Survey firms and bridge and dam authorities want to inspect concrete and steelwork close up without scaffolding. We need a six-rotor inspection drone that one person lifts from a van, unfolds by hand and flies in drizzle, dust and summer sun. It carries a stabilised camera and, when needed, a scanner or other instrument. Customers' instruments clamp to two 12 mm rails, 155 mm apart. Their chargers are for 44.4 V packs.

We build 200 a year and sell through dealers, who must be able to change an arm, motor or propeller with hand tools. Our workshop mills, turns, routs sheet, prints and assembles electronics. Regular suppliers cast, mould, form, bend, extrude, cut rubber, treat surfaces and make circuit boards.

| Need | Target or limit |
|---|---|
| Instrument payload | 6 kg |
| Ready to fly with battery and camera, no payload | 18.9 kg at most, so that it stays under 25 kg loaded |
| Hover at full payload | 18 minutes, at 2.7 kW |
| Peak lift on a full battery | 690 N in all |
| Span over turning propellers | 2.7 m at most |
| Folded, standing | 1,050 × 750 × 850 mm at most |
| Folding | by hand, no tools, no loose parts |
| Camera view | straight down to 25° above level; 140° to each side |
| Hard landing at full load | 3 g |
| Cost to build, without battery and camera | €5,500 |

The designer's answer:

The mass limit and the hover time settle the rotors first. At 24.9 kg each of six rotors lifts 41 N; at peak each lifts 690 / 6 = 115 N. Hover power falls as the propeller grows. A 600 mm propeller would need about 2.7 × 765 / 600 = 3.4 kW, which uses up 85% of a 22 Ah pack in under 15 minutes. An 860 mm one, with the same gap between discs, would span just over 2.7 m. I take 765 mm on a 1,650 mm motor circle. The nearest motors are 812 mm apart, so the discs clear each other by 47 mm, and the span is 2,415 mm.

I expect 42 N at 2,700 rpm for 1.4 N m, and 115 N at 4,400 rpm for 3.8 N m. An 81 mm outrunner kit wound for 100 rpm/V gives 2.5 N m continuously and 5 N m at peak. On a full 50.4 V battery it would run at 5,040 rpm unloaded, which leaves room for 4,400. It drives the propeller directly. Two 12 × 24 × 6 bearings, 18 mm apart, carry the shaft, and a circlip under the lower one takes the lift.

**Six long arms in a van**

Each arm measures 578 mm from its joint to the rotor axis. Folded flat round a body 434 mm long, the arms would cross, with motors and propellers at one height. Pull-off arms would pack small, but they are six loose parts, each with a power contact open to the rain. So the arms fold down. A motor then hangs 573 + 46 mm below its hinge, and this sets the legs: the tube axes stand 650 mm above the floor and the folded corner motors clear it by 16 mm. The drone stands on its skids while it is folded. Corner arms fold 90° into clips on the battery tray; side arms fold 80° into clips on the legs, which stand in their way.

The hinge must not carry flight loads. At peak the moment at the joint is 115 × 0.578 = 66.5 N m. The arm's socket swings on a 5 mm pin at the lower edge of the root fitting, and a ribbed sleeve with an M45 × 2 thread draws their faces together. With the face's edge 21 mm from the axis as fulcrum, the sleeve pulls 66.5 / 0.021 = 3.2 kN. Its thinnest ring, between flutes and bore, has about 390 mm², so that is 8 MPa. Five turns free it. The socket's flange bears the same thread, so the sleeve can't slide off the arm, and an O-ring brakes it on the tube. Root, socket and sleeve are turned and milled in 6061 and anodised.

The arm tube is 32 mm outside and 29 inside. Where it leaves the socket's spigot the moment is 115 × 0.492 = 56.6 N m; over 1,047 mm³ that makes 54 MPa. Carbon tube would be about three times as stiff. I choose pultruded GRP for the cost aim, and because glass does not corrode the aluminium it touches. The price is 7.8 mm of bend at peak lift, and a first mode near 17 Hz with 1.28 kg at the tip. That is below the 45 Hz of the hovering rotor, but the motor passes through it as it starts; how far the arm swings then has to be measured before release.

The speed controller could sit in the body, with three phase leads in every hinge. I put it under the motor, in a milled pod whose ribbed cover lies in the airflow. Only two supply leads and one signal lead then pass the hinge. The pod's cover is gasketed; the motor above is open, with grooves and windows that let rain out.

The blades fold too. Each swings on a hardened bush between a 7075 hub and cap, and rubber cushions hold it when parked. I estimate 2 kN of pull per blade at full speed, so a knurled aluminium eye is moulded into the root: 2,000 / (12 × 13) = 13 MPa on the nylon. At 1,200 of each hand a year, the blades justify injection moulds, in glass-filled nylon.

**Two plates and what hangs below**

A moulded shell would need a large tool for 200 a year. I use two routed G10 plates, 48 mm apart, with the roots screwed between them. At the root's screws the arm's moment is 115 × 0.639 = 73.5 N m, a pull of 1,455 N in the lower plate and as much thrust in the upper. Four M4 screws bear with 45 MPa in the 2 mm upper plate and 30 MPa in the 3 mm lower one. Posts and thin phenolic walls keep the plates apart. The canopy is vacuum-formed ASA, which stands sunlight and needs only one cheap tool.

A 3 g landing at my estimated 27.7 kg puts 408 N on each leg. The legs lean 13.5°, so the 25 × 22 mm GRP tube sees 88 MPa of bending at its upper clamp. Rubber caps finish the skids.

The battery lies on a G10 tray, 130 mm below the frame on four posts and three walls. Above it are 32 mm of room, enough to lift it over its 12 mm stop and draw it out forwards. Two straps hold it, and at 44.4 V it suits the customers' chargers. The 12 mm GRP rails hang under the tray, 2 × 77.5 = 155 mm apart as asked. With the whole payload on one end at 3 g, each rail carries 88 N at 74 mm, which is 56 MPa; EN 13706 asks 240 MPa of pultruded GRP in grade E23, which the rails must be bought to.

The camera head comes with its pitch motor. Two matching hollow-shaft motors give yaw and roll. Each delivers 0.15 N m. On the roll axis about 0.7 kg turns, and 10 mm of unbalance would ask 0.07 N m; the pitch axis carries less. The camera sits 14 mm to one side and 15 mm forward to balance the arms. With the drone level, yaw lifts no weight and works only against inertia and drag. A slip ring in the yaw shaft carries supply, bus and video, so no lead twists there.

**Wiring, building, mending**

Six controllers limited to 48 A draw 288 A at most, through one heavy-copper board under a hatch. That may last only seconds: the battery plug is rated 180 A, with 300 A at peak, and the board's terminals 250 A, so their heating is to be tested. Until that test allows longer, the flight controller cuts the total to 180 A after 3 seconds. Each arm has a 60 A plug. There is no main fuse, because a blown one would drop the aircraft. The battery plug is the only isolation. A short in an arm could start a fire, or make the battery's protection board cut off all six rotors, so a 60 A fuse is soldered to the board behind each outlet; once it has blown, the board is changed too. The protection board still needs a delay that lets the fuse blow first. A short on the bench must prove this, and that the fuse can break the battery's full current. A landing on the other five rotors, which may not hold the heading, is to be tested too. Folding draws up to 25 mm of supply lead into the joint, from loops in the frame.

Arms are built whole, with their motors, and screwed to the lower plate. Walls, upper plate, board and hatch follow, then tray and gimbal, the balanced propellers and the canopy, and last the battery. A dealer changes a propeller with four screws through and beside its cap. For an arm he takes off canopy and hatch, unplugs it and undoes eight root screws; on a side arm, four of them hold the leg too.

**What it comes to**

The model below still lacks the sleeve catches and the lower mass. These, the costing, the measurement of the arms' swing, the delay of the battery's protection board and the buyer's answer on the camera view hold up its release.

- Payload, 6 kg: the rails bear it by calculation; the whole hanging path is to be proof-loaded.
- Mass: missed. My weights add up to about 21.7 kg, 15% over. With 6 kg it is 27.7 kg; under 25 kg only 3.3 kg can be carried. The tubes, plates and walls I chose must give way to thinner carbon, insulated from the aluminium, and the milled parts become lighter, to save 2.8 kg and the weight of the catches; this has to be worked out, and costs more. Carbon arms can raise the first mode to about 17 × √3 = 29 Hz, nearer to the rotor's speed, so it must be checked again.
- Lifting by one person: not shown. It is 21.7 kg now, or 16 kg with the battery out; a trial at the van has to settle it, and whether the drone needs handles.
- Hover: missed at full payload. At 45 N per rotor the power is about 3.0 kW. With 85% of 977 Wh that gives some 16 minutes. At 24.9 kg it would be 830 Wh / 2.7 kW = 18.4 minutes, so the lower mass would cure this, but by only 2% and on a power that I estimate: a hover flight must show it.
- Peak lift, 690 N: to be tested. It would be 2.5 times the loaded weight. It takes at least 6 × 1.75 kW / 50.4 V = 208 A, so for now the cut to 180 A ends it after 3 seconds.
- Span: met, 2,415 mm.
- Folded: met, about 920 × 650 × 760 mm.
- Folding by hand: missed. It takes no tools, and sleeves and blades stay on, but a hand can't preload the sleeve to 3.2 kN, and vibration could unscrew it. It needs a sprung thumb catch, whose shape and place have to be worked out. Turned back to the catch's nearest notch, the sleeve is slack: play in the joint is to be tested in that state, and the pin, 36 mm from the fulcrum, checked for the whole pull of 66.5 / 0.036 = 1.8 kN.
- Camera view: the range of movement is met, 90° down, 30° up, 160° to each side. A clear view is missed: a leg crosses the picture at 90° to each side, the skid does so about 45° further down, and propellers reach into it when the camera looks up. The pilot can turn the aircraft to see past leg and skid, but hardly past the propellers: can the buyer accept this? In pitch the camera's lead twists up to 90° over about 32 mm and needs a flex test.
- 3 g landing: to be drop-tested.
- Drizzle, dust and sun: to be tested; the frame is vented from below, not sealed.
- Service with hand tools: met, with hexagon keys. A motor is changed together with the upper half of its pod, because its plug can't pass the lead hole.
- Cost: not costed, so the €5,500 isn't shown; suppliers' prices and our own hours must be added up before release. The formed canopy and bought motor kits serve it; carbon in place of glass works against it.

design.py (build123d, millimetres) builds the pieces and their assembly, and ends with product, the parts list, where each made piece names the folder of its shop programs. Its other words: bodies: what moves as one, the first standing still; joins: how the copies of a body hold; joints: a tree, each at 0 in the pose drawn; stops: copies that meet at the end of a range; couples: gears, screws, belts and cables; cables: drawn only; order: each copy with the way it comes from, and how far; show: about six seconds of the product at work; carries: the load of its use; yearly: how many are made in a year; spec: the ratings, loads, sizes and flows of such a product; drives: what moves each axis; tools: tool points with their payload; balances: it walks, flies, swims or balances; tolerances: datums, sizes and fits that matter, by piece. Part 1 of 4:

FILE: design.py
"""Folding hexacopter for construction inspection. Z is up, X runs through the side arms, the nose points to -Y."""
import functools
import math

from build123d import *


# Layout
WHEELBASE = 1650
ARM_Z = 650  # tube axes above the floor: the folded motors hang 16 clear of it
CORNER_BEARING = 60.5  # where the four corner motors stand on the circle
CORNER_HEADING = 63  # the way their arms point
ARM_ANGLES = [(turn + side * CORNER_BEARING, turn + side * CORNER_HEADING) for turn, side in ((0, 0), (0, 1), (180, -1), (180, 0), (180, 1), (360, -1))]
PROPELLER_ANGLES = [91, 152, 25.5, 88.5, 157.5, 20.5]
ARM_LENGTH = 578  # from the split of the folding joint to the rotor axis

# Metric threads: pitch, clearance hole
PITCH = {3: 0.5, 4: 0.7, 5: 0.8, 6: 1}
CLEAR = {3: 3.4, 4: 4.5}
DRILL_POINT = 140
LEAD_IN = 0.5
PIN_PRESS = 0.02  # dowel holes are reamed so much under size

# Centre frame
PLATE_T, DECK_T = 3, 2  # the upper plate is the thinner one
PLATE_GAP = 48
LOWER_Z = ARM_Z - PLATE_GAP / 2 - PLATE_T  # underside of the lower plate
FLOOR_Z = LOWER_Z + PLATE_T
UPPER_Z = ARM_Z + PLATE_GAP / 2  # underside of the upper plate
DECK_Z = UPPER_Z + DECK_T
BODY_CORNERS = [(207, 32, 18), (172, 58, 20), (158, 151, 16), (91, 184, 14), (70, 217, 14)]  # one quarter: x, y, radius
PLATE_INSET, DECK_INSET = 3, 0.5
SIDE_POST = (158, 71)
END_POST = (85, 177)
INNER_POST = (84, 60)  # these keep the deck from buckling, and take the hatch's screws
FRAME_POST_D = 6
DECK_OPENING = [(48, -86, 10), (104, -26, 10), (104, 26, 10), (48, 86, 10)]  # one half; board, fuses and all six arm plugs lie open under it
DECK_GROMMET = (0, 170)
HATCH_SIZE, HATCH_R = (182, 136), 7  # it carries the flight controller, and leaves a gap for leads on each side
HATCH_TOP = DECK_Z + DECK_T
AIR_SLOTS, AIR_SLOT_PITCH, AIR_SLOT = 5, 17, (90, 10)  # over the battery
GROMMET = (12, 8, 16, 2)  # hole, bore, flange, lip
PANEL_T, PANEL_TAB, PANEL_PLAY = 2, 16, 0.2  # walls between the plates
END_PANEL, END_PANEL_Y = 160, 183
SIDE_PANEL, SIDE_PANEL_AT, SIDE_PANEL_ANGLE = 104, (160.5, 84), 98.6

# Canopy
CANOPY_WALL = 1.7  # what is left of a 2 mm sheet
CANOPY_DRAFT = 3
SEAL_W, SEAL_T, SEAL_SQUEEZE = 5, 3, 1  # foam on the deck's edge; the screws draw the rim a third into it
RIM_Z = DECK_T + SEAL_T - SEAL_SQUEEZE
CANOPY_EDGE_R = 3.5
CREASE_R = 5
SIDE_STANDOFF, END_STANDOFF, STANDOFF_THREAD, STANDOFF_NECK = 10, 30, 6, 0.75
BRIM_Z = DECK_T + SIDE_STANDOFF + CANOPY_WALL
SEAT_Z, SEAT_R = DECK_T + END_STANDOFF + CANOPY_WALL, 4
CREASE_W = 8
ROOF_ROWS = [  # y, edge of the band (x, z), knee (x, z), crease (x, z), z under the crease, x of the brim
    (0, 66, 72, 84, 48, 104, 35, 27, 149),
    (56, 66.5, 69, 84.5, 46, 107.5, 34, 26.5, 149),
    (112, 69, 59.5, 87, 41, 118, 31, 24.5, 152),
    (168, 77, 43.5, 95, 32, 136, 25, 20.5, 164),
    (224, 93, 21, 111, 18, 162, 16, 14.5, 196),
]
SPINE_TOP = [(20, -174, 14), (48, -102, 16), (23, 10, 60), (22, 100, 14)]  # one half: x, y, radius
SPINE_FOOT = [(33, -197, 28), (85, -108, 26), (70, 10, 60), (40, 104, 24)]
SPINE_TOP_Z, SPINE_TOP_SLOPE = 85, 2.5  # at y = 0
SPINE_FOOT_Z, SPINE_FOOT_SLOPE = 48, 6.5
SPINE_SEAM_Y, SPINE_RAMP, SPINE_SEAM = 15, 17, (38, 0.8, 0.4)

# Folding joint
LOCK_D, LOCK_PITCH = 45, 2  # M45 x 2 on the root: the sleeve pulls on the socket's flange and draws the two faces together
LOCK_CHAMFER = 1.5
ROOT_NOSE_R, ROOT_NECK_D, ROOT_FACE_X, ROOT_END_X = 21, 41, -15, -77
ROOT_CONE = (27.5, 35, -48)  # radius at the face, full radius, and where that is reached
ROOT_NOSE_W, ROOT_W, ROOT_TAPER_X = 46, 54, -42
ROOT_BORE, ROOT_EYE, ROOT_WEB = 44, 18, 4
ROOT_SCREWS = [(x, y) for x in (-51, -71) for y in (-21.5, 21.5)]
ROOT_WINDOW_X, ROOT_TOP_WINDOW, ROOT_SIDE_WINDOW, ROOT_WINDOW_R = -60, (26, 32), (28, 20), 6.2
PLATE_TAP, ROOT_TAP = 8.5, 9.5
KNUCKLE_R, TONGUE_W, TONGUE_PLAY = 5, 10, 0.15
KNUCKLE_RELIEF = 5  # degrees: the folded arm rests in its clip, never on its knuckle
PIN_X, PIN_Z, PIN_D, PIN_L = KNUCKLE_R, -15, 5, 24
PIN_POSITION = 0.05  # zone of the hinge bores in root and socket, from their faces: the faces seat, and the pin isn't strained
HEEL_R, HEEL_PLAY = 5.5, 0.2  # the socket's heel lies inside the knuckle's circle, and swings clear of the root's face
BUSH_D = 7
PIN_SPOT_D, PIN_SPOT_Y = 8, 12.5
SOCKET_D, SOCKET_BORE, SOCKET_COLLAR = 42, 24, 12
EYE_R, EYE_CHAMFER = 2, 0.8  # edges that the leads bend over
WAIST_D, FLANGE_X = 32, 24  # the flange bears the lock's thread too: the sleeve is screwed over it once, and is captive from then on
TUBE_X = 31
SPIGOT_L, GLUE_GAP = 55, 0.3  # glass beads in the epoxy keep the tube off the metal
CROSS_PIN_X, CROSS_PIN_D, CROSS_PIN_HOLE = 72, 3, 3.2
SLEEVE_D, SLEEVE_X, SLEEVE_NOSE = 54, (-11, 41), (33, 21.5, 12)  # nose: where it starts, end radius, blend
SLEEVE_THREAD_X, SLEEVE_PLAY = -1, 0.2
FLUTES, FLUTE_DEPTH, FLUTE_D, FLUTE_SPAN = 12, 1.8, 13, 5
O_RING_X, O_RING_CORD, O_RING_GROOVE = 36, 2, (35.2, 2.8)  # squeezed a fifth on the tube: it brakes the sleeve over its whole travel
SLEEVE_TRAVEL = FLANGE_X - SLEEVE_THREAD_X  # five turns free it, and it slides on until its thread meets the flange
FOLD, SIDE_FOLD = 90, 80  # a corner arm snaps into a clip on the tray, a side arm into one on its leg
TUBE_D, TUBE_BORE = 32, 29
TUBE_LEAD_IN, TUBE_LEAD_ANGLE = 2, 15  # ISO 3601-2, for the sleeve's O-ring; both ends alike, so that the tube goes into its jig either way

# Clips for the folded arms; X runs out of the mouth, from the tube's axis. A tray's clip lets go at about 70 N, a leg's at 50
JAW_WALL, JAW_MOUTH, JAW_FLARE, JAW_DRAFT = 7, 27, 30, 0.5
ARM_CLIP_H, CLIP_TANG, CLIP_SCREW_X = 24, (52, 18, 5), (-30, -44)
LEG_CLIP_H, LEG_CLIP_X, LEG_CLIP_WALL = 16, 385, 4  # LEG_CLIP_X: along the arm

# Motor pod
POD_D, POD_WALL, POD_TOP, POD_BOTTOM, POD_CEILING, POD_FLOOR = 90, 2, 21, 20, 3.5, 3
POD_SPLIT = 0.4  # each half stands back from the tube axis, so that the screws pinch
NECK_W, NECK_BLEND = 47, 12
RAMP_X, RAMP_R = (-50, -70), 8
COLLAR_D, COLLAR_END, FLANGE_W, FLANGE_Z = 38, -123, 43, 8.4
COLLAR_FLAT = (17.5, 16, 4)  # the upper half is flat on top: half widths at the flange and at the top, radius
TUBE_END = -68
LUG_X, LUG_D, RIB_D, LUG_BLEND = (-78, -113), 10, 4.5, 3.2
POD_PIN_X, POD_PIN_L, POD_PIN_HOLE = sum(LUG_X) / 2, 6, 3.1  # a dowel in the cover keeps the pod level on the tube
CLAMP_SCREWS = [(x, side * FLANGE_W / 2) for x in LUG_X for side in (-1, 1)]
BOSS_AT, BOSS_ANGLE, BOSS_D = 39, 45, 12
COVER_SCREWS = [(BOSS_AT * math.cos(math.radians(a)), BOSS_AT * math.sin(math.radians(a))) for a in (-BOSS_ANGLE, BOSS_ANGLE)]
COUNTERBORE_D = 8
ROOM_END, ROOM_R = -48, 5.5
CHANNEL_W, CHANNEL_Z, CHANNEL_END = 18, 10, -63
FINS, FIN_PITCH, FIN_SLOT, FIN_X = 7, 7, (54, 4, 1.5), -8
LENS_X, LENS_D, LENS_FLANGE, LENS_DOME = 32, 12, (15, 1), 3
GASKET_T, GASKET_W = 1, 3
GASKET_WASHER = (4.3, 9, 0.8)  # ISO 7089 M4, in the gasket: the cover's screws clamp on these
ESC_SIZE, ESC_X = (56, 46, 14), -8
LEAD_R, LEAD_D, LEAD_PCD = 36.6, 3.5, 4.2  # the phase leads, 14 AWG, pass the pod's ceiling and the motor's base here
LEAD_GROMMET, LEAD_PANEL, LEAD_SKIN = (12, 8, 16, 2), 1.5, 0.8
LEAD_RECESS_D = LEAD_GROMMET[2] + 0.4
DRAIN_W, DRAIN_DEPTH, DRAIN_START = 4, 2, -22  # a cross of grooves under the motor lets the rain out
PHASE_PLUG, PHASE_POLES, PHASE_AT = (22, 12, 8.4), 7, (4, -6)  # MR60, on top of the speed controller

# Motor
MOTOR_SCREW_PCD = 45
PILOT_D, PILOT_H = 30, 1.5
BASE_T, BASE_WEB, BASE_SHOULDER_D = 2.5, 7, 59
BASE_WINDOWS, BASE_WINDOW = 6, (38.6, 14, 18)  # radius, span, width: open at the rim
BASE_POCKET, BASE_KIDNEY = (29, 51.5), (20.3, 36, 10)  # kidney: radius, span, width
STATOR_D, STATOR_BORE, STATOR_Z, STATOR_H, STATOR_SLOTS = 81, 56, 8, 20, 36
BEARING = (12, 24, 6)  # 6901
BEARING_Z, BEARING_SHOULDER_D, BEARING_PLAY = (3, 21), 21, 0.02  # bonded: a press would let go in the warm aluminium
RING_D, RING_BORE, RING_Z, MAGNETS, MAGNET_T = 90, 86, (6, 32), 42, 2
BELL_D, BELL_TOP, BELL_T, BELL_SKIRT_Z, BELL_EDGE = 92, 37, 2, 29, (3.5, 2)
BELL_ROOM = (35, 82.6)
BELL_NOSE_D = 15.4
VENTS, VENT_R, VENT_SIZE, VENT_SLANT = 30, 37.5, (8, 3.2), 35
HUB_SCREWS = [(11, 0), (0, 14), (-11, 0), (0, -14)]  # under the cap's windows and beside it: the balanced propeller goes on whole
SHAFT_PRESS, JOURNAL_PLAY = 0.04, 0.01  # g5: the shaft slides into its bearings, and a wave washer preloads them
SHAFT_BORE, SHAFT_BORE_Z, SHAFT_HEAD, SHAFT_END_Z = 6, 30, (15, 2.5), 0.2  # hollow from below, closed to the rain
SHIM = (18, 0.5)
SPACER_D, SPACER_PLAY = 15, 0.2  # the spacer backs the upper inner ring while the shaft goes in, and is short enough to leave the preload to the washer
WAVE_WASHER = (12.2, 18, 0.2, 0.8)  # bore, outside, sheet, working height; 1.38 free, 25 N
CLIP_T, CLIP_GROOVE = 1, (11.5, 1.1)  # DIN 471 for a 12 mm shaft

# Propeller
PROPELLER_D, PROPELLER_PITCH = 765, 230
PIVOT_X, PIVOT_D = 31.5, 6
HUB_W, HUB_DISC_D, HUB_WEB, HUB_T = 21, 35, 4, 9
PILLAR_X = (14.4, 20.6)
PIVOT_BORE, PIVOT_SEAT = 4.1, 1.5  # the blade turns on a bush that is clamped between hub and cap, and let into both
WASHER_BORE, WASHER_D, WASHER_T = 6.4, 18, 1.6
CUSHION_D, CUSHION_T, CUSHION_GAP = 14, 3, 2.4  # rubber, pressing with 160 N: 0.5 N m of friction against 0.07 of the blade's weight
BLADE_ROOT_T, BLADE_DRAFT = 13, 1.5
BLADE_EYE = (PIVOT_D + 0.1, 12)  # a knurled sleeve, moulded in, spreads the blade's pull of 2 kN
BLADE_Z = HUB_T + WASHER_T + BLADE_ROOT_T / 2
CAP_Z, CAP_T = HUB_T + 2 * WASHER_T + BLADE_ROOT_T + CUSHION_GAP, 4
PIVOT_L = CAP_Z - HUB_T + 2 * PIVOT_SEAT
CAP_WINDOW, CAP_WINDOW_X, CAP_HOLE_D = (11, 7), 12, 6
BLADE_FOLD = 92
BLADE_TONGUE = (12, 32, 4)  # the flat root: straight to, apex at, end radius
TONGUE_RAMP = (11, 2.6)  # where it starts to thin out, and its half thickness at the apex
ROOT_SKIN, EYE_SKIN, CORE_R = 4, 2.4, 1  # the tongue is cored from below, on the side of the eye that bears no load
BLADE_ROWS = [  # radius, leading edge, trailing edge, thickness, share of the full pitch angle
    (37, 7, 7, 4.4, 0), (43, 10, 10, 4.4, 0), (50, 15, 17, 4.4, 0.16), (58, 17.5, 22.5, 4.4, 0.4),
    (66, 19, 28, 4.4, 0.62), (74, 19.7, 33.5, 4.4, 0.8), (82, 20, 37.3, 4.4, 0.92), (91, 20, 36.8, 4.4, 0.98),
    (103, 20, 35.2, 4.4, 1), (120, 20, 33, 4.4, 1), (145, 19.8, 30, 4.4, 1), (175, 19.2, 26.8, 4.3, 1),
    (210, 18.2, 23.6, 4.1, 1), (245, 17, 21, 3.7, 1), (280, 16, 18.6, 3.3, 1), (310, 15, 17, 2.8, 1),
    (333, 14.4, 15.9, 2.5, 1), (349, 13.4, 15.2, 2.3, 1), (361, 11, 14.9, 2.1, 1), (372, 8, 14.7, 1.9, 1),
    (PROPELLER_D / 2, 4, 14.5, 1.6, 1),
]
AEROFOIL = [(0, 0), (0.015, 0.3), (0.06, 0.6), (0.16, 0.89), (0.32, 1), (0.55, 0.86), (0.78, 0.56), (0.92, 0.33), (0.98, 0.2), (1, 0)]  # along the chord, thickness
CAMBER, BLADE_RISE = 0.035, 2

# Landing gear
SKID_X, SKID_L = 332, 458
LEG_D, LEG_BORE, SKID_BORE, LEG_ANGLE = 25, 22, 23, 13.5  # the leg ends under the side arm's root, and shares its screws
SKID_CAP = (37, 57, 6)  # diameter, length, end wall
SKID_CAP_GROOVES, SKID_CAP_GROOVE, SKID_CAP_GRIP = (16, 37), (6, 2.5), 1
SKID_Z = SKID_CAP[0] / 2
LEG_SPAN = (LOWER_Z - SKID_Z) / math.cos(math.radians(LEG_ANGLE))
LEG_TOP_X = SKID_X - LEG_SPAN * math.sin(math.radians(LEG_ANGLE))
BARREL_D, BARREL_L, BARREL_PLAY = 31, 55, 0.06
EAR_X, EAR_W, EAR_BLEND, PINCH_X, PINCH_FROM_END = -26, 14, 4.2, -21, 8
SLIT_W, SLIT_SAW_D, SLIT_X, SLIT_L = 1.5, 50, -35, 16
WEDGE_X, WEDGE_W, WEDGE_Z, WEDGE_R, WEDGE_BORE = (EAR_X, 16), 32, -14, 5, 20
FOOT_T = 5
LEG_SEAT = 12  # the leg's upper end, down its axis from the plate
LEG_SCREWS = [(WHEELBASE / 2 - ARM_LENGTH + x - LEG_TOP_X, y) for x, y in ROOT_SCREWS]
LEG_PIN_D, LEG_PIN_L, LEG_PIN_HOLE, LEG_PIN_FROM_END = 4, 30, 4.1, 16
TEE_D, TEE_L, TEE_BLOCK, TEE_SHOULDER = 29.5, 86, 32, 17
TEE_EAR_Z = (21, 35)
TEE_SEAT = 15

# Battery tray, payload rails and gimbal
RAIL_X, RAIL_D, RAIL_BORE, RAIL_L = 77.5, 12, 9, 300
TRAY_SIZE, TRAY_R = (208, 274), 12
TRAY_POST, TRAY_POST_D, TRAY_POST_L = (92, 105), 8, 130  # 32 of room over the battery, to lift it over its stop and to pass the straps
TRAY_Z = LOWER_Z - TRAY_POST_L - PLATE_T
TRAY_WASHER = (4.3, 9, 1)  # DIN 6796 M4, 1.3 high when free: it keeps the screws that the tray hangs on tight as the laminate settles
TRAY_WINDOWS, TRAY_WINDOW = (-84, 0, 84), (110, 44)
BAY_SIDE, BAY_BACK, BAY_BACK_Y, BAY_WINDOW = 176, 160, 130, (50, 70)  # three walls brace the tray against sway
REST_W, REST_L, REST_END, REST_BLEND = 24, 120, 19, 8  # the ears that carry the clips; they end short of the tube
BELLY_GROMMET, GIMBAL_LEAD_D = (112, -86), 3.8  # the gimbal's two leads run down a tray post, out of the battery's way
TIE_Z, TIE_R, TIE_W, TIE_T, TIE_HEAD = (LOWER_Z - 50, LOWER_Z - 80), 6.2, 2.5, 1, (3.6, 5, 4.7)
BATTERY_SIZE, PAD_T = (124, 224, 96), 2
STOP_W, STOP_T, STOP_HORN, STOP_EDGE, STOP_PLAY, STOP_SCREW_X = 12, 12, 14, 1.5, 0.5, 45  # the battery drops between two stops
STOP_Y = BATTERY_SIZE[1] / 2 + STOP_PLAY + STOP_W / 2
STRAP_Y, STRAP_W, STRAP_T = 42, 25, 1.5
HANGER_Y, GIMBAL_CLAMP_Y = 76, 30
HANGER_W, HANGER_T, HANGER_H, HANGER_FOOT, HANGER_NECK, HANGER_RING_D, HANGER_SCREW_X = 28, 8, 18, 6, 11, 18, 10
HANGER_EARS, HANGER_PINCH_Z, HANGER_END_Z = (-6.25, 4.25), -13, -16.5  # the pinch screw is turned from the side
RAIL_Z = TRAY_Z - HANGER_H
GIMBAL_PLATE_SIZE, GIMBAL_WINDOW = (190, 90), (64, 60)
GIMBAL_PLATE_Z = RAIL_Z - HANGER_H - PLATE_T
DAMPER_AT, DAMPER_HOLE, DAMPER_D, DAMPER_GAP = (46, 32), 10, 19, 12
CRADLE_SIZE = (114, 90)
CRADLE_Z = GIMBAL_PLATE_Z + PLATE_T + DAMPER_GAP  # the cradle stands on its dampers, and is too large to fall through the plate under it
GIMBAL_MOTOR_D, GIMBAL_MOTOR_H, GIMBAL_PCD, GIMBAL_BORE = 46, 24, 28, 8
GIMBAL_SOCKET_X, GIMBAL_STOP = 7.5, (19, 3)  # stop pin: radius, diameter
GIMBAL_SWING, PITCH_SWING = (-165, 165), (-95, 35)  # between the motors' own stops
SLIP_RING_D, SLIP_RING_L, SLIP_RING_FLANGE, SLIP_RING_EDGE = 7.9, 19, (10, 1), 0.4  # a capsule in the yaw motor's hollow shaft, its flange on the motor's back
SLIP_ROTOR_D = 5.5  # it ends flush with the face of the motor's bell
SLIP_COUPLING = (8.2, 5, 3)  # outside, bore, length; silicone tube, squeezed a fifth between that rotor and the bell, turns it without side load
SLIP_LEAD_AT, SLIP_LEAD_RISE, SLIP_LEAD_DROP = 1.2, 14, 10  # three leads leave each end in a bundle, and turn off so far from it
YOKE_T, YOKE_W, YOKE_WAY, YOKE_WAY_Z, YOKE_BLEND = 15, 18, 10.5, 8.5, 6.5  # a closed section, with the leads inside
YOKE_PAD, YOKE_CUP, YOKE_FLOOR, YOKE_EYE = 40, 35, 3, 22
WAY_PLUG = (YOKE_WAY + 0.2, 2.5, 13, 1)  # shank and head; it shuts a way once the leads are threaded
YAW_REACH, YAW_DROP = 80, 95  # inside of the yaw arm's back, and the roll axis below the yaw motor
CAMERA_Z = CRADLE_Z - GIMBAL_MOTOR_H - YAW_DROP
CAMERA_W, CAMERA_H, CAMERA_Y = 84, 76, (-43, 47)
CAMERA_AT = (-14, -15)  # off the yaw axis, so that roll and yaw are balanced
ROLL_FACE = YAW_REACH - GIMBAL_MOTOR_H
ROLL_BACK = ROLL_FACE - CAMERA_AT[1]
ROLL_REACH = CAMERA_AT[0] + CAMERA_W / 2 + GIMBAL_MOTOR_H

# Electrics
BOARD_APOTHEM, BOARD_T, BOARD_CORNER_R, BOARD_POST = 62, 2, 6, 15
BOARD_HOLE_R, BOARD_HOLE_D = 61, 3.2
BOARD_HOLES = [(BOARD_HOLE_R * math.cos(math.radians(a)), BOARD_HOLE_R * math.sin(math.radians(a))) for a in (30, 150, 210, 330)]
BOARD_Z = FLOOR_Z + BOARD_POST
BATTERY_PADS, BATTERY_HOLE, BATTERY_LEAD_D = (9, 28), 7.1, 8.5  # 6 AWG, on ring lugs
TERMINAL_D, TERMINAL_H, LUG_SIZE = 12, 5, (11, 1.5, 8, 22)  # lug: ring, its thickness, start and end of the barrel
LUG_Z = BOARD_Z + BOARD_T + TERMINAL_H
FEED_AT, FEED_POLES, FEED_HOLE = (7, -56), 5, 1.7  # one feed for the flight controller, one for the payload
XT60_SIZE, XT60_POLES, XT60_PLUG_L = (17, 15.6, 8.2), 7.2, 16
XT60_PIN_D, XT60_PIN_BACK = 2.7, 15.35
PLUG_GRIP = 0.015  # a side
FUSE_SIZE, FUSE_X = (7, 11, 4), -21.5  # behind each arm outlet, and lower than the ring lugs
INLET_Y, INLET_SIZE, INLET_SCREW_X = 155, (32, 16), 22
SENSOR_Y, SENSOR_Z = 92, 29
ANTENNA_AT, ANTENNA_HOLE = (52, 165), 6.5
CONTROLLER_SIZE = (56, 78, 22)
RADIO_SIZE, RADIO_Y = (84, 62, 26), 127
MODULE_SIZE, MODULE_AT = (40, 52, 17), (64, 122)
RECEIVER_Y, RECEIVER_D, RECEIVER_H = -108, 60, 66
GIMBAL_BOX_SIZE, GIMBAL_BOX_Y = (44, 20, 12), -32


def outline(corners, plane=Plane.XY):
    """A closed sketch through corners (u, v) or (u, v, radius)."""
    if sum(a[0] * b[1] - a[1] * b[0] for a, b in zip(corners, corners[1:] + corners[:1])) < 0:
        corners = corners[::-1]
    with BuildSketch(plane) as sketch:
        Polygon(*[corner[:2] for corner in corners], align=None)
        for u, v, *radius in corners:
            if radius:
                fillet(sketch.vertices().sort_by_distance((u, v, 0))[0], radius[0])
    return sketch.sketch


def both_sides(half):
    """The corners of a right half, followed by their mirror image."""
    return half + [(-u, *rest) for u, *rest in half[::-1]]


def four(x, y):
    return [(x, y), (-x, y), (-x, -y), (x, -y)]


def bolt_circle(diameter, count=4, start=45):
    return [(diameter / 2 * math.cos(a), diameter / 2 * math.sin(a)) for a in (math.radians(start + 360 * k / count) for k in range(count))]


def inside_corners(sketch):
    """The vertices at which the outer edge of a sketch in the making turns inward."""
    face, probes = sketch.face(), bolt_circle(0.2, 24, 1)
    return [v for v in face.outer_wire().vertices() if sum(face.is_inside((v.X + u, v.Y + w, 0)) for u, w in probes) > 13]


def tap_drill_depth(d, depth):
    """To the drill's point, for a blind thread of that depth."""
    return depth + 3 * PITCH[d] + (d - PITCH[d]) / 2 / math.tan(math.radians(DRILL_POINT / 2))


@functools.cache
def blind_thread(d, depth):
    """What drill and tap take out, down from the origin."""
    core = (d - PITCH[d]) / 2
    with BuildPart() as hole:
        revolve(outline([(0, 0), (d / 2, 0), (d / 2, -depth), (core, -depth), (core, -depth - 3 * PITCH[d]), (0, -tap_drill_depth(d, depth))], Plane.XZ), Axis.Z)
    return hole.part


def downward(x, y, z):
    return Location((x, y, z))


def upward(x, y, z):
    return Location((x, y, z), (180, 0, 0))


ON_BASE = (Align.CENTER, Align.CENTER, Align.MIN)
HANGING = (Align.CENTER, Align.CENTER, Align.MAX)

# Where the sub-assemblies lie
ARMS = [Location((WHEELBASE / 2 * math.cos(math.radians(bearing)), WHEELBASE / 2 * math.sin(math.radians(bearing)), ARM_Z), (0, 0, heading)) for bearing, heading in ARM_ANGLES]
ROOTS = [arm * Pos(-ARM_LENGTH, 0, 0) for arm in ARMS]
MOTORS = [arm * Pos(0, 0, POD_TOP) for arm in ARMS]
ROTORS = [Location(motor.position, (0, 0, angle)) for motor, angle in zip(MOTORS, PROPELLER_ANGLES)]
HUBS = [rotor * Pos(0, 0, BELL_TOP) for rotor in ROTORS]
PIVOTS = [[hub * Rot(0, 0, turn) * Pos(PIVOT_X, 0, 0) for turn in (0, 180)] for hub in HUBS]
SIDES = [Rot(0, 0, turn) for turn in (0, 180)]
LEG_TOPS = [side * Location((LEG_TOP_X, 0, LOWER_Z), (0, -LEG_ANGLE, 0)) for side in SIDES]
TEES = [top * Pos(0, 0, -LEG_SPAN) for top in LEG_TOPS]
SIDE_PANELS = [Location((i * SIDE_PANEL_AT[0], j * SIDE_PANEL_AT[1], 0), (0, 0, i * j * SIDE_PANEL_ANGLE)) for i, j in four(1, 1)]
END_PANELS = [Pos(0, side * END_PANEL_Y, 0) for side in (1, -1)]
HANGERS = [Location((x, y, RAIL_Z), (0, 0, 0 if x > 0 else 180)) for x, y in four(RAIL_X, HANGER_Y)]
HANGERS += [Location((x, y, RAIL_Z), (0, 0, 0 if x > 0 else 180)) * Rot(180, 0, 0) for x, y in four(RAIL_X, GIMBAL_CLAMP_Y)]
YAW_MOTOR = upward(0, 0, CRADLE_Z)
ROLL_MOTOR = Location((0, YAW_REACH, CAMERA_Z), (90, 0, 0))
PITCH_MOTOR = Location((ROLL_REACH, CAMERA_AT[1], CAMERA_Z), (0, -90, 0))
CAMERA = Pos(*CAMERA_AT, CAMERA_Z)
YOKES = [  # both arms are drawn from their outer corner
    Location((0, 0, CRADLE_Z - GIMBAL_MOTOR_H), (0, 0, 90)) * Location((YAW_REACH + YOKE_T, 0, 0), (0, 180, 0)),
    Location((0, ROLL_FACE, CAMERA_Z), (-90, 0, 0)) * Location((ROLL_REACH + YOKE_T, 0, 0), (0, 180, 0)),
]
OUTLETS = [Rot(0, 0, 60 * k) * Pos(BOARD_APOTHEM, 0, BOARD_Z + BOARD_T) for k in range(6)]
POSTS, INNER_POSTS = four(*SIDE_POST) + four(*END_POST), four(*INNER_POST)
CORNER_ARMS = (1, 2, 4, 5)
RESTS = [Pos(0, 0, -ARM_Z) * ROOTS[k] * Pos(PIN_X - PIN_Z, 0) for k in CORNER_ARMS]  # the axes of the folded corner tubes
LEG_CLIP_AT = (LEG_TOPS[0].inverse() * ROOTS[0] * Location((PIN_X, 0, PIN_Z), (0, SIDE_FOLD, 0)) * Pos(LEG_CLIP_X - PIN_X, 0, -PIN_Z)).position  # a folded side tube, from the leg
CLIP_SCREWS = [tuple((rest * Pos(x, 0)).position)[:2] for rest in RESTS for x in CLIP_SCREW_X]
BAY_SIDES = [Location((side * RAIL_X, 0, 0), (0, 0, 90)) for side in (1, -1)]
BAY_BACKS = [Pos(0, BAY_BACK_Y, 0)]
TERMINALS = [(side * BATTERY_PADS[0], BATTERY_PADS[1]) for side in (1, -1)]
FEED_PADS = [(side * FEED_AT[0] + pole * FEED_POLES / 2, FEED_AT[1]) for side in (-1, 1) for pole in (1, -1)]
ROOT_HOLES = [tuple((root * Pos(x, y, 0)).position)[:2] for root in ROOTS for x, y in ROOT_SCREWS]


# ---------------------------------------------------------------- canopy and centre frame


def body_outline(inset=0.0, z=0.0):
    with BuildSketch(Plane.XY.offset(z)) as sketch:
        add(outline(both_sides([(x, -y, r) for x, y, r in BODY_CORNERS[::-1]] + BODY_CORNERS)))
        if inset:
            offset(amount=-inset)
    return sketch.sketch


def roof_section(row, side, wall):
    y, band_x, band_z, knee_x, knee_z, crease_x, crease_z, step_z, brim_x = row
    corners = [(brim_x, BRIM_Z), (crease_x + CREASE_W, step_z), (crease_x, crease_z), (knee_x, knee_z), (band_x, band_z)]
    edge = BODY_CORNERS[0][0] + 15
    with BuildSketch(Plane.XZ.offset(-side * y)) as sketch:
        add(outline(both_sides([(edge, -30), (edge, BRIM_Z)] + [(x, z, CREASE_R * (4 if x in (knee_x, brim_x) else 1)) for x, z in corners])))
        if wall:
            offset(amount=-wall, kind=Kind.INTERSECTION)
    return sketch.sketch


def spine_section(half, z, slope, wall):
    with BuildSketch(Plane.XY.rotated((slope, 0, 0)).move(Pos(0, 0, z - wall))) as sketch:
        add(outline(both_sides(half)))
        if wall:
            offset(amount=-wall / 2)
    return sketch.sketch


def spine(wall):
    """The raised cover of the satellite antenna; behind its seam it runs out into the band."""
    seam_z = SPINE_TOP_Z + SPINE_SEAM_Y * math.tan(math.radians(SPINE_TOP_SLOPE)) - wall
    with BuildPart() as boss:
        loft([spine_section(SPINE_FOOT, SPINE_FOOT_Z, SPINE_FOOT_SLOPE, wall), spine_section(SPINE_TOP, SPINE_TOP_Z, SPINE_TOP_SLOPE, wall)], ruled=True)
        fillet(boss.faces().filter_by(GeomType.PLANE).sort_by(Axis.Z)[-1].edges(), CREASE_R - wall)
        split(bisect_by=Plane.XY.rotated((-SPINE_RAMP, 0, 0)).move(Pos(0, SPINE_SEAM_Y, seam_z)), keep=Keep.BOTTOM)
        with Locations((0, SPINE_SEAM_Y, seam_z - SPINE_SEAM[2])):
            Box(*SPINE_SEAM[:2], 2, align=ON_BASE, mode=Mode.SUBTRACT)
    return boss.part


@functools.cache
def canopy_body(wall=0.0, below=0.0):
    """The canopy as a solid, less a wall all round, and carried on below its rim."""
    lean, top = math.tan(math.radians(CANOPY_DRAFT)), SPINE_TOP_Z
    rows = [(row, -1) for row in ROOF_ROWS[:0:-1]] + [(row, 1) for row in ROOF_ROWS]
    with BuildPart() as body:
        loft([roof_section(row, side, wall) for row, side in rows])
        extrude(body_outline(wall - below * lean, -below), amount=top + below, taper=CANOPY_DRAFT, mode=Mode.INTERSECT)
        skirt = [face for face in body.faces() if abs(face.bounding_box().min.Z + below) < 0.1]
        fillet([edge for face in skirt for edge in face.edges() if edge.bounding_box().min.Z > 1], CANOPY_EDGE_R - wall)
        add(spine(wall))
        with Locations(*[(x, y, SEAT_Z - wall) for x, y in four(*END_POST)]):
            Cone(SEAT_R + wall / 2, SEAT_R + wall / 2 + 8, 12, align=ON_BASE, mode=Mode.SUBTRACT)  # level seats for the screws
    return body.part


def make_canopy():
    with BuildPart() as canopy:
        add(canopy_body())
        add(canopy_body(CANOPY_WALL, 10), mode=Mode.SUBTRACT)
        split(bisect_by=Plane.XY.offset(RIM_Z))
        with BuildSketch():
            with Locations(*POSTS):
                Circle(CLEAR[3] / 2)
        extrude(amount=SPINE_TOP_Z, mode=Mode.SUBTRACT)
    return canopy.part


def make_canopy_seal():
    with BuildPart() as seal:
        with BuildSketch():
            add(body_outline(DECK_INSET))
            add(body_outline(DECK_INSET + SEAL_W), mode=Mode.SUBTRACT)
        extrude(amount=SEAL_T)
    return seal.part


# ---------------------------------------------------------------- propeller blades


def blade_curves(row, hand):
    """Points of the upper and the lower face at one radius, from the leading edge; hand 1 turns anticlockwise."""
    radius, lead, trail, thickness, share = row
    slope = math.tan(share * math.atan(PROPELLER_PITCH / (2 * math.pi * radius)))
    camber = CAMBER * share * (lead + trail)
    line = [(lead - u * (lead + trail), 4 * u * (1 - u) * camber + share * BLADE_RISE, t * thickness / 2) for u, t in AEROFOIL]
    return [[(radius - PIVOT_X, hand * y, y * slope + arch + side * half) for y, arch, half in line] for side in (1, -1)]


def blade_edge(points):
    return Edge.make_spline([Vector(p) for p in points], parameters=[math.acos(1 - 2 * u) for u, _ in AEROFOIL])


def tongue_side_view(skin=0.0):
    """The root thins out into the aerofoil; with a skin, what lies that far under its top."""
    (start, tip), apex, half = TONGUE_RAMP, BLADE_TONGUE[1], BLADE_ROOT_T / 2
    top = [(-HUB_W, half), (start, half), (apex, tip)]
    under = [(apex, -BLADE_ROOT_T), (-HUB_W, -BLADE_ROOT_T)] if skin else [(x, -z) for x, z in top[::-1]]
    return outline([(x, z - skin) for x, z in top] + under, Plane.XZ)


def tongue_plan():
    straight, apex, radius = BLADE_TONGUE
    return outline([(0, -HUB_W / 2), (straight, -HUB_W / 2, 2 * radius), (apex, 0, radius), (straight, HUB_W / 2, 2 * radius), (0, HUB_W / 2)])


def blade_root():
    with BuildPart() as root:
        with BuildSketch():
            Circle(HUB_W / 2)
            add(tongue_plan())
        extrude(amount=BLADE_ROOT_T / 2, taper=BLADE_DRAFT)
        mirror(about=Plane.XY)
        extrude(tongue_side_view(), amount=HUB_W, both=True, mode=Mode.INTERSECT)
    return root.part


def blade_coring():
    with BuildPart() as coring:
        with BuildSketch(Plane.XY.offset(BLADE_ROOT_T / 2 - ROOT_SKIN)) as plan:
            add(tongue_plan())
            offset(amount=0.3 - ROOT_SKIN)
            Circle(BLADE_EYE[1] / 2 + EYE_SKIN, mode=Mode.SUBTRACT)
            fillet(plan.vertices().group_by(Axis.X)[0], CORE_R)
        extrude(amount=ROOT_SKIN - BLADE_ROOT_T, taper=-BLADE_DRAFT)
        extrude(tongue_side_view(ROOT_SKIN), amount=HUB_W, both=True, mode=Mode.INTERSECT)
    return coring.part


def blade(hand):
    with BuildPart() as part:
        loft([Face(Wire([blade_edge(points) for points in blade_curves(row, hand)])) for row in BLADE_ROWS])
        add(blade_root())
        add(blade_coring(), mode=Mode.SUBTRACT)
        Hole(BLADE_EYE[1] / 2)
    return part.part


def make_blade_eye():
    with BuildPart() as eye:
        Cylinder(BLADE_EYE[1] / 2, BLADE_ROOT_T)
        Hole(BLADE_EYE[0] / 2)
    return eye.part


def make_blade_cw():
    return blade(-1)


def make_blade_ccw():
    return blade(1)


# ---------------------------------------------------------------- plates, posts and walls


def slots(sketch_locations, length, width):
    """Slots for the tabs of the walls."""
    with BuildSketch() as sketch:
        with Locations(*sketch_locations):
            SlotCenterToCenter(length, width)
    return sketch.sketch


FRAME_WALLS = [(SIDE_PANELS, SIDE_PANEL), (END_PANELS, END_PANEL)]
BAY_WALLS = [(BAY_SIDES, BAY_SIDE), (BAY_BACKS, BAY_BACK)]


def tab_slots(walls):
    tabs = [place * Pos(side * length / 4, 0) for places, length in walls for place in places for side in (-1, 1)]
    return slots(tabs, PANEL_TAB + PANEL_PLAY, PANEL_T + PANEL_PLAY)


UPPER_HOLES = {CLEAR[4]: ROOT_HOLES, CLEAR[3]: POSTS + INNER_POSTS}
LOWER_HOLES = {
    CLEAR[4]: ROOT_HOLES + four(*TRAY_POST),
    CLEAR[3]: POSTS + INNER_POSTS + BOARD_HOLES + [(side * INLET_SCREW_X, INLET_Y) for side in (-1, 1)],
    ANTENNA_HOLE: [(side * ANTENNA_AT[0], ANTENNA_AT[1]) for side in (-1, 1)],
}
HATCH_HOLES = {CLEAR[3]: INNER_POSTS}
TRAY_HOLES = {CLEAR[4]: four(*TRAY_POST) + four(STOP_SCREW_X, STOP_Y) + CLIP_SCREWS, CLEAR[3]: four(RAIL_X - HANGER_SCREW_X, HANGER_Y) + four(RAIL_X + HANGER_SCREW_X, HANGER_Y)}
GIMBAL_PLATE_HOLES = {CLEAR[3]: four(RAIL_X - HANGER_SCREW_X, GIMBAL_CLAMP_Y) + four(RAIL_X + HANGER_SCREW_X, GIMBAL_CLAMP_Y), DAMPER_HOLE: four(*DAMPER_AT)}
CRADLE_HOLES = {CLEAR[3]: bolt_circle(GIMBAL_PCD), YOKE_EYE: [(0, 0)], DAMPER_HOLE: four(*DAMPER_AT)}


def drilled_plate(sketch, holes, thickness=PLATE_T):
    with BuildPart() as plate:
        extrude(sketch, amount=thickness)
        for diameter, spots in holes.items():
            with Locations(*spots):
                Hole(diameter / 2)
    return plate.part


def make_upper_plate():
    with BuildSketch() as sketch:
        add(body_outline(DECK_INSET))
        add(outline(both_sides(DECK_OPENING)), mode=Mode.SUBTRACT)
        with Locations(DECK_GROMMET):
            Circle(GROMMET[0] / 2, mode=Mode.SUBTRACT)
        add(tab_slots(FRAME_WALLS), mode=Mode.SUBTRACT)
    return drilled_plate(sketch.sketch, UPPER_HOLES, DECK_T)


def make_lower_plate():
    with BuildSketch() as sketch:
        add(body_outline(PLATE_INSET))
        with Locations((0, INLET_Y)):
            RectangleRounded(INLET_SIZE[0] + 0.4, INLET_SIZE[1] + 0.4, 4.2, mode=Mode.SUBTRACT)
        with Locations(BELLY_GROMMET):
            Circle(GROMMET[0] / 2, mode=Mode.SUBTRACT)
        with GridLocations(AIR_SLOT_PITCH, 0, AIR_SLOTS, 1):  # cooling air for board and radio: the frame is vented from below, not sealed
            SlotOverall(*AIR_SLOT, rotation=90, mode=Mode.SUBTRACT)
        add(tab_slots(FRAME_WALLS + BAY_WALLS), mode=Mode.SUBTRACT)
    return drilled_plate(sketch.sketch, LOWER_HOLES)


def make_board_hatch():
    with BuildSketch() as sketch:
        RectangleRounded(*HATCH_SIZE, HATCH_R)
    return drilled_plate(sketch.sketch, HATCH_HOLES, DECK_T)


def make_battery_tray():
    with BuildSketch() as sketch:
        Rectangle(*TRAY_SIZE)
        with Locations(*RESTS), Locations((-REST_END, 0)):
            RectangleRounded(REST_L, REST_W, 4, align=(Align.MAX, Align.CENTER))
        fillet(inside_corners(sketch), REST_BLEND)
        with Locations(*[(0, y) for y in TRAY_WINDOWS]):
            RectangleRounded(*TRAY_WINDOW, TRAY_R, mode=Mode.SUBTRACT)
        with Locations(*four((BATTERY_SIZE[0] + STRAP_T) / 2, STRAP_Y)):
            SlotCenterToCenter(STRAP_W + 1, STRAP_T + 2, rotation=90, mode=Mode.SUBTRACT)
        add(tab_slots(BAY_WALLS), mode=Mode.SUBTRACT)
    return drilled_plate(sketch.sketch, TRAY_HOLES)


def stop_plan():
    """A bar across the battery's end, with a horn on each side of it."""
    inside, face = BATTERY_SIZE[0] / 2 + STOP_PLAY, -STOP_W / 2
    return outline(both_sides([(inside, face, 3.2), (inside, face - STOP_HORN, 3), (inside + 10, face - STOP_HORN, 3), (inside + 10, -face, 6)]))


def make_battery_stop():
    with BuildPart() as stop:
        extrude(stop_plan(), amount=STOP_T)
        chamfer(stop.edges().group_by(Axis.Z)[-1], STOP_EDGE)
        with Locations((-STOP_SCREW_X, 0), (STOP_SCREW_X, 0)):
            Hole(4 / 2)
    return stop.part


def jaws(height):
    """A ring round the arm's tube, open toward +X, with flared lips."""
    outside, lip = TUBE_D / 2 + JAW_WALL, math.sqrt(TUBE_D ** 2 - JAW_MOUTH ** 2) / 2 + 1.5
    half = [(0, JAW_MOUTH / 2), (lip, JAW_MOUTH / 2), (lip + outside, JAW_MOUTH / 2 + outside * math.tan(math.radians(JAW_FLARE)))]
    with BuildPart() as part:
        with BuildSketch() as sketch:
            Circle(outside)
            Circle(TUBE_D / 2, mode=Mode.SUBTRACT)
            add(outline(half + [(x, -y) for x, y in half[::-1]]), mode=Mode.SUBTRACT)
            fillet(sketch.vertices().group_by(Axis.X)[-1], 1.5)
        extrude(amount=height, taper=JAW_DRAFT)
    return part.part


def make_arm_clip():
    length, width, thickness = CLIP_TANG
    with BuildPart() as clip:
        with BuildSketch():
            with Locations((-length, 0)):
                RectangleRounded(length - TUBE_D / 2 - 2, width, 3, align=(Align.MIN, Align.CENTER))
            with Locations(*[(x, 0) for x in CLIP_SCREW_X]):
                Circle(CLEAR[4] / 2, mode=Mode.SUBTRACT)
        extrude(amount=thickness, taper=JAW_DRAFT)
        add(jaws(ARM_CLIP_H))
    return clip.part


def make_leg_clip():
    reach = round(LEG_CLIP_AT.X, 1)
    with BuildPart() as clip:
        with BuildSketch():
            Circle(LEG_D / 2 + LEG_CLIP_WALL)
            Rectangle(reach - TUBE_D / 2 - JAW_WALL / 2, LEG_CLIP_WALL + 1, align=(Align.MIN, Align.CENTER))
            Circle(LEG_D / 2 + 0.05, mode=Mode.SUBTRACT)
        extrude(amount=LEG_CLIP_H, taper=JAW_DRAFT)
        with Locations((reach, 0, 0)):
            add(jaws(LEG_CLIP_H))
    return clip.part


def make_gimbal_plate():
    with BuildSketch() as sketch:
        RectangleRounded(*GIMBAL_PLATE_SIZE, TRAY_R)
        RectangleRounded(*GIMBAL_WINDOW, TRAY_R, mode=Mode.SUBTRACT)
    return drilled_plate(sketch.sketch, GIMBAL_PLATE_HOLES)


def make_cradle_plate():
    with BuildSketch() as sketch:
        RectangleRounded(*CRADLE_SIZE, TRAY_R)
    return drilled_plate(sketch.sketch, CRADLE_HOLES)


def wall_panel(length, height=PLATE_GAP, windows=()):
    with BuildPart() as panel:
        with BuildSketch():
            Rectangle(length, height)
            with Locations((-length / 4, 0), (length / 4, 0)):
                Rectangle(PANEL_TAB, height + 2 * DECK_T - 0.4)
            with Locations(*[(side * length / 4 + x, y) for side in (-1, 1) for x, y in four(PANEL_TAB / 2 + 1.1, height / 2)]):
                Circle(1.1, mode=Mode.SUBTRACT)  # cutter reliefs beside the tabs
            for x in windows:
                with Locations((x, 0)):
                    RectangleRounded(*BAY_WINDOW, TRAY_R, mode=Mode.SUBTRACT)
        extrude(amount=PANEL_T)
    return panel.part


def make_bay_side():
    """A hand reaches the straps through its windows."""
    return wall_panel(BAY_SIDE, TRAY_POST_L, (-STRAP_Y, STRAP_Y))


def make_bay_back():
    """The battery's plug passes its window."""
    return wall_panel(BAY_BACK, TRAY_POST_L, (0,))


def make_side_panel():
    return wall_panel(SIDE_PANEL)


def make_end_panel():
    return wall_panel(END_PANEL)


def post_profile(diameter, length, edge=0.3):
    return [(diameter / 2 - edge, length), (diameter / 2, length - edge), (diameter / 2, edge), (diameter / 2 - edge, 0)]


def post(diameter, length, thread):
    with BuildPart() as part:
        revolve(outline([(0, length), *post_profile(diameter, length), (0, 0)], Plane.XZ), Axis.Z)
        with Locations(downward(0, 0, length), upward(0, 0, 0)):
            add(blind_thread(thread, PLATE_TAP), mode=Mode.SUBTRACT)
    return part.part


def make_frame_post():
    return post(FRAME_POST_D, PLATE_GAP, 3)


def make_tray_post():
    return post(TRAY_POST_D, TRAY_POST_L, 4)

# ---------------------------------------------------------------- folding joint
# Turned profiles are lists of (radius, place along the axis).


ROOT_OUTSIDE = [
    (ROOT_NOSE_R, 2 * KNUCKLE_R), (ROOT_NOSE_R, 0), (LOCK_D / 2, -LOCK_CHAMFER), (LOCK_D / 2, SLEEVE_X[0]),
    (ROOT_NECK_D / 2, SLEEVE_X[0]), (ROOT_NECK_D / 2, ROOT_FACE_X), (ROOT_CONE[0], ROOT_FACE_X), ROOT_CONE[1:], (ROOT_CONE[1], ROOT_END_X),
]
ROOT_INSIDE = [  # a funnel leads the cables to the eye
    (ROOT_BORE / 2 + 1, ROOT_END_X), (ROOT_BORE / 2, ROOT_END_X + 1), (ROOT_BORE / 2, -25), (ROOT_EYE / 2, -ROOT_WEB, 3 * EYE_R),
    (ROOT_EYE / 2, -EYE_CHAMFER), (ROOT_EYE / 2 + EYE_CHAMFER, 0), (ROOT_EYE / 2 + EYE_CHAMFER, 2 * KNUCKLE_R),
]
SPIGOT_R = (TUBE_BORE - GLUE_GAP) / 2
SOCKET_OUTSIDE = [
    (SOCKET_D / 2 - 0.3, 0), (SOCKET_D / 2, 0.3), (SOCKET_D / 2, SOCKET_COLLAR), (WAIST_D / 2, SOCKET_COLLAR), (WAIST_D / 2, FLANGE_X), (LOCK_D / 2, FLANGE_X),
    (LOCK_D / 2, TUBE_X - LOCK_CHAMFER), (LOCK_D / 2 - LOCK_CHAMFER, TUBE_X), (SPIGOT_R, TUBE_X), (SPIGOT_R, TUBE_X + SPIGOT_L - LEAD_IN), (SPIGOT_R - LEAD_IN, TUBE_X + SPIGOT_L),
]
SOCKET_INSIDE = [(SOCKET_BORE / 2 + 1, TUBE_X + SPIGOT_L), (SOCKET_BORE / 2, TUBE_X + SPIGOT_L - 2), (SOCKET_BORE / 2, 0, EYE_R)]
SLEEVE_OUTSIDE = [(SLEEVE_D / 2 - LEAD_IN, SLEEVE_X[0]), (SLEEVE_D / 2, SLEEVE_X[0] + LEAD_IN), (SLEEVE_D / 2, SLEEVE_NOSE[0], SLEEVE_NOSE[2]), (SLEEVE_NOSE[1], SLEEVE_X[1])]
O_RING_SEAT = (O_RING_X + O_RING_GROOVE[1] / 2, O_RING_X - O_RING_GROOVE[1] / 2)
LIP_R, SLEEVE_BORE_R = (TUBE_D + SLEEVE_PLAY) / 2, (LOCK_D + SLEEVE_PLAY) / 2
SLEEVE_INSIDE = [
    (LIP_R + LEAD_IN, SLEEVE_X[1]), (LIP_R, SLEEVE_X[1] - LEAD_IN), (LIP_R, O_RING_SEAT[0]), *[(O_RING_GROOVE[0] / 2, x) for x in O_RING_SEAT], (LIP_R, O_RING_SEAT[1]),
    (LIP_R, TUBE_X + LEAD_IN), (LIP_R + LEAD_IN, TUBE_X), (SLEEVE_BORE_R, TUBE_X), (SLEEVE_BORE_R, SLEEVE_THREAD_X), (LOCK_D / 2, SLEEVE_THREAD_X),
    (LOCK_D / 2, SLEEVE_X[0] + LEAD_IN), (LOCK_D / 2 + LEAD_IN, SLEEVE_X[0]),
]
ALONG_X = Plane((0, 0, 0), x_dir=(0, 1, 0), z_dir=(0, 0, -1))  # (radius, x)


def root_plan():
    half = [(ROOT_END_X, ROOT_W / 2), (ROOT_TAPER_X, ROOT_W / 2), (ROOT_FACE_X, ROOT_NOSE_W / 2), (3 * KNUCKLE_R, ROOT_NOSE_W / 2)]
    return outline(half + [(x, -y) for x, y in half[::-1]], Plane.XY.offset(-PLATE_GAP / 2))


def make_root_fitting():
    with BuildPart() as root:
        revolve(outline(ROOT_OUTSIDE + ROOT_INSIDE, ALONG_X), Axis.X)
        extrude(root_plan(), amount=PLATE_GAP, mode=Mode.INTERSECT)
        split(bisect_by=Plane.YZ, keep=Keep.BOTTOM)
        with BuildSketch(Plane.XZ):  # tongue of the hinge
            with Locations((PIN_X, PIN_Z)):
                Circle(KNUCKLE_R)
                Rectangle(PIN_X, 2 * KNUCKLE_R, align=(Align.MAX, Align.CENTER))
                Circle(BUSH_D / 2, mode=Mode.SUBTRACT)
        extrude(amount=TONGUE_W / 2, both=True)
        for plane, size in ((Plane.XY, ROOT_TOP_WINDOW), (Plane.XZ, ROOT_SIDE_WINDOW)):
            with BuildSketch(plane):
                with Locations((ROOT_WINDOW_X, 0)):
                    RectangleRounded(*size, ROOT_WINDOW_R)
            extrude(amount=ROOT_W, both=True, mode=Mode.SUBTRACT)
        with Locations(*[way(x, y, side * PLATE_GAP / 2) for x, y in ROOT_SCREWS for way, side in ((downward, 1), (upward, -1))]):
            add(blind_thread(4, ROOT_TAP), mode=Mode.SUBTRACT)
    return root.part


def socket_side_view():
    """The heel, and its relieved underside."""
    far, relief = TUBE_X + SPIGOT_L + 1, math.radians(KNUCKLE_RELIEF)
    under = [(x, PIN_Z - (KNUCKLE_R - HEEL_PLAY) / math.cos(relief) + (x - PIN_X) * math.tan(relief)) for x in (0, FLANGE_X - 1)]
    return outline([(0, SOCKET_D), (*under[0], HEEL_R), under[1], (FLANGE_X - 1, -SOCKET_D), (far, -SOCKET_D), (far, SOCKET_D)], Plane.XZ)


def make_arm_socket():
    with BuildPart() as socket:
        revolve(outline(SOCKET_OUTSIDE + SOCKET_INSIDE, ALONG_X), Axis.X)
        extrude(socket_side_view(), amount=SOCKET_D, both=True, mode=Mode.INTERSECT)
        with Locations((0, 0, PIN_Z)):
            Box(2 * (PIN_X + KNUCKLE_R + 2 * TONGUE_PLAY), TONGUE_W + 2 * TONGUE_PLAY, 4 * KNUCKLE_R, mode=Mode.SUBTRACT)
        with Locations(*[Location((PIN_X, side * PIN_SPOT_Y, PIN_Z), (-side * 90, 0, 0)) for side in (-1, 1)]):
            Cylinder(PIN_SPOT_D / 2, SOCKET_D / 2, align=ON_BASE, mode=Mode.SUBTRACT)
        for x, z, diameter in ((PIN_X, PIN_Z, PIN_D), (CROSS_PIN_X, 0, CROSS_PIN_D)):
            with Locations(Location((x, 0, z), (90, 0, 0))):
                Cylinder((diameter - PIN_PRESS) / 2, SOCKET_D, mode=Mode.SUBTRACT)
    return socket.part


def make_lock_sleeve():
    with BuildPart() as sleeve:
        revolve(outline(SLEEVE_OUTSIDE + SLEEVE_INSIDE, ALONG_X), Axis.X)
        with BuildSketch(Plane.YZ):
            with PolarLocations(0, FLUTES, start_angle=180 / FLUTES):
                add(arc_slot((SLEEVE_D + FLUTE_D) / 2 - FLUTE_DEPTH, FLUTE_SPAN, FLUTE_D))
        extrude(amount=SLEEVE_D, both=True, mode=Mode.SUBTRACT)
    return sleeve.part


def tube(diameter, bore, length):
    with BuildPart() as part:
        with BuildSketch(Plane.YZ):
            Circle(diameter / 2)
            Circle(bore / 2, mode=Mode.SUBTRACT)
        extrude(amount=length)
    return part.part


ARM_TUBE_L = ARM_LENGTH + TUBE_END - TUBE_X
ARM_TUBE_BUTT = [(TUBE_D / 2 - TUBE_LEAD_IN * math.tan(math.radians(TUBE_LEAD_ANGLE)), 0), (TUBE_D / 2, TUBE_LEAD_IN)]
ARM_TUBE_TIP = [(radius, ARM_TUBE_L - x) for radius, x in ARM_TUBE_BUTT]
LEG_L = round(LEG_SPAN - LEG_SEAT - TEE_SEAT, 2)


def make_arm_tube():
    with BuildPart() as part:
        revolve(outline([*ARM_TUBE_TIP, *ARM_TUBE_BUTT[::-1], (TUBE_BORE / 2, 0), (TUBE_BORE / 2, ARM_TUBE_L)], ALONG_X), Axis.X)
        with Locations(Location((CROSS_PIN_X - TUBE_X, 0, 0), (90, 0, 0))):
            Cylinder(CROSS_PIN_HOLE / 2, 2 * TUBE_D, mode=Mode.SUBTRACT)
        with Locations((ARM_TUBE_L + POD_PIN_X - TUBE_END, 0, 0)):
            Cylinder(POD_PIN_HOLE / 2, TUBE_D, align=HANGING, mode=Mode.SUBTRACT)
    return part.part


# ---------------------------------------------------------------- motor pod


def pod_disc(inset, neck_end):
    """The round housing with its neck, seen from above."""
    with BuildSketch() as sketch:
        Circle(POD_D / 2 - inset)
        Rectangle(-neck_end, NECK_W - 2 * inset, align=(Align.MAX, Align.CENTER))
        if not inset:
            fillet(inside_corners(sketch), NECK_BLEND)
    return sketch.sketch


@functools.cache
def pod_plan():
    with BuildSketch() as sketch:
        add(pod_disc(0, LUG_X[0]))
        Rectangle(-COLLAR_END, FLANGE_W, align=(Align.MAX, Align.CENTER))
        with Locations(*CLAMP_SCREWS):
            Circle(LUG_D / 2)
        with Locations((POD_PIN_X, -FLANGE_W / 2), (POD_PIN_X, FLANGE_W / 2)):
            Circle(RIB_D / 2)
        fillet(inside_corners(sketch), LUG_BLEND)
    return sketch.sketch


@functools.cache
def pod_room(wall=POD_WALL):
    with BuildSketch() as sketch:
        add(pod_disc(wall, ROOM_END))
        with Locations(*COVER_SCREWS):
            Circle(BOSS_D / 2, mode=Mode.SUBTRACT)
        corners = [v for v in sketch.vertices() if v.X < ROOM_END + 0.1 or min(math.dist((v.X, v.Y), at) for at in COVER_SCREWS) < BOSS_D / 2 + 0.01 and math.hypot(v.X, v.Y) > POD_D / 2 - wall - 0.01]
        fillet(corners, ROOM_R)
    return sketch.sketch


def lead_way():
    """The hollow of the neck, and the gap in the shoulder that the tube stops on."""
    half = NECK_W / 2 - GASKET_W
    with BuildSketch() as sketch:
        add(outline([(CHANNEL_END, -half, ROOM_R), (-POD_D / 3, -half), (-POD_D / 3, half), (CHANNEL_END, half, ROOM_R)]))
        with Locations((TUBE_END, 0)):
            RectangleRounded(CHANNEL_W, CHANNEL_W, ROOM_R)
    return sketch.sketch


def pod_side_view(height):
    return [(POD_D, POD_SPLIT), (POD_D, height), (RAMP_X[0], height, RAMP_R), (RAMP_X[1], FLANGE_Z, RAMP_R), (COLLAR_END, FLANGE_Z), (COLLAR_END, POD_SPLIT)]


def collar_section(flat):
    foot, top, radius = COLLAR_FLAT
    with BuildSketch() as sketch:
        if flat:
            add(outline(both_sides([(foot, 0), (foot, FLANGE_Z), (top, COLLAR_D / 2, radius)])))
        else:
            Circle(COLLAR_D / 2)
    return sketch.sketch


def pod_half(height, skin, flat):
    """Housing, ramp, clamp flanges and half collar, open toward the split."""
    with BuildPart() as half:
        extrude(outline(pod_side_view(height), Plane.XZ), amount=POD_D, both=True)
        with BuildSketch(Plane.YZ.offset(COLLAR_END)):
            add(collar_section(flat))
        extrude(amount=ROOM_END - COLLAR_END)
        with BuildSketch(Plane.XY.offset(POD_SPLIT)):
            add(pod_plan())
        extrude(amount=height, mode=Mode.INTERSECT)
        extrude(pod_room(), amount=height - skin, mode=Mode.SUBTRACT)
        with BuildSketch(Plane.YZ.offset(COLLAR_END)):
            Circle(TUBE_D / 2)
        extrude(amount=TUBE_END - COLLAR_END, mode=Mode.SUBTRACT)
        extrude(lead_way(), amount=CHANNEL_Z, mode=Mode.SUBTRACT)
    return half.part


DRAINS = [((DRAIN_START, 0), (POD_D / 2 + DRAIN_W, 0)), ((0, -POD_D / 2 - DRAIN_W), (0, POD_D / 2 + DRAIN_W))]


def make_pod():
    with BuildPart() as pod:
        add(pod_half(POD_TOP, POD_CEILING, True))
        with BuildSketch(Plane.XY.offset(POD_TOP)):
            Circle(PILOT_D / 2 + 0.05)
            for start, end in DRAINS:
                SlotArc(Edge.make_line(start, end), DRAIN_W)
        extrude(amount=-DRAIN_DEPTH, mode=Mode.SUBTRACT)
        for diameter, spots in ((CLEAR[4], bolt_circle(MOTOR_SCREW_PCD)), (4, CLAMP_SCREWS)):
            with Locations(*spots):
                Hole(diameter / 2)
        with Locations((-LEAD_R, 0, POD_TOP)):
            CounterBoreHole(LEAD_GROMMET[0] / 2, LEAD_RECESS_D / 2, POD_CEILING - LEAD_PANEL)
        with Locations(*[upward(x, y, POD_SPLIT) for x, y in COVER_SCREWS]):
            add(blind_thread(4, PLATE_TAP), mode=Mode.SUBTRACT)
    return pod.part
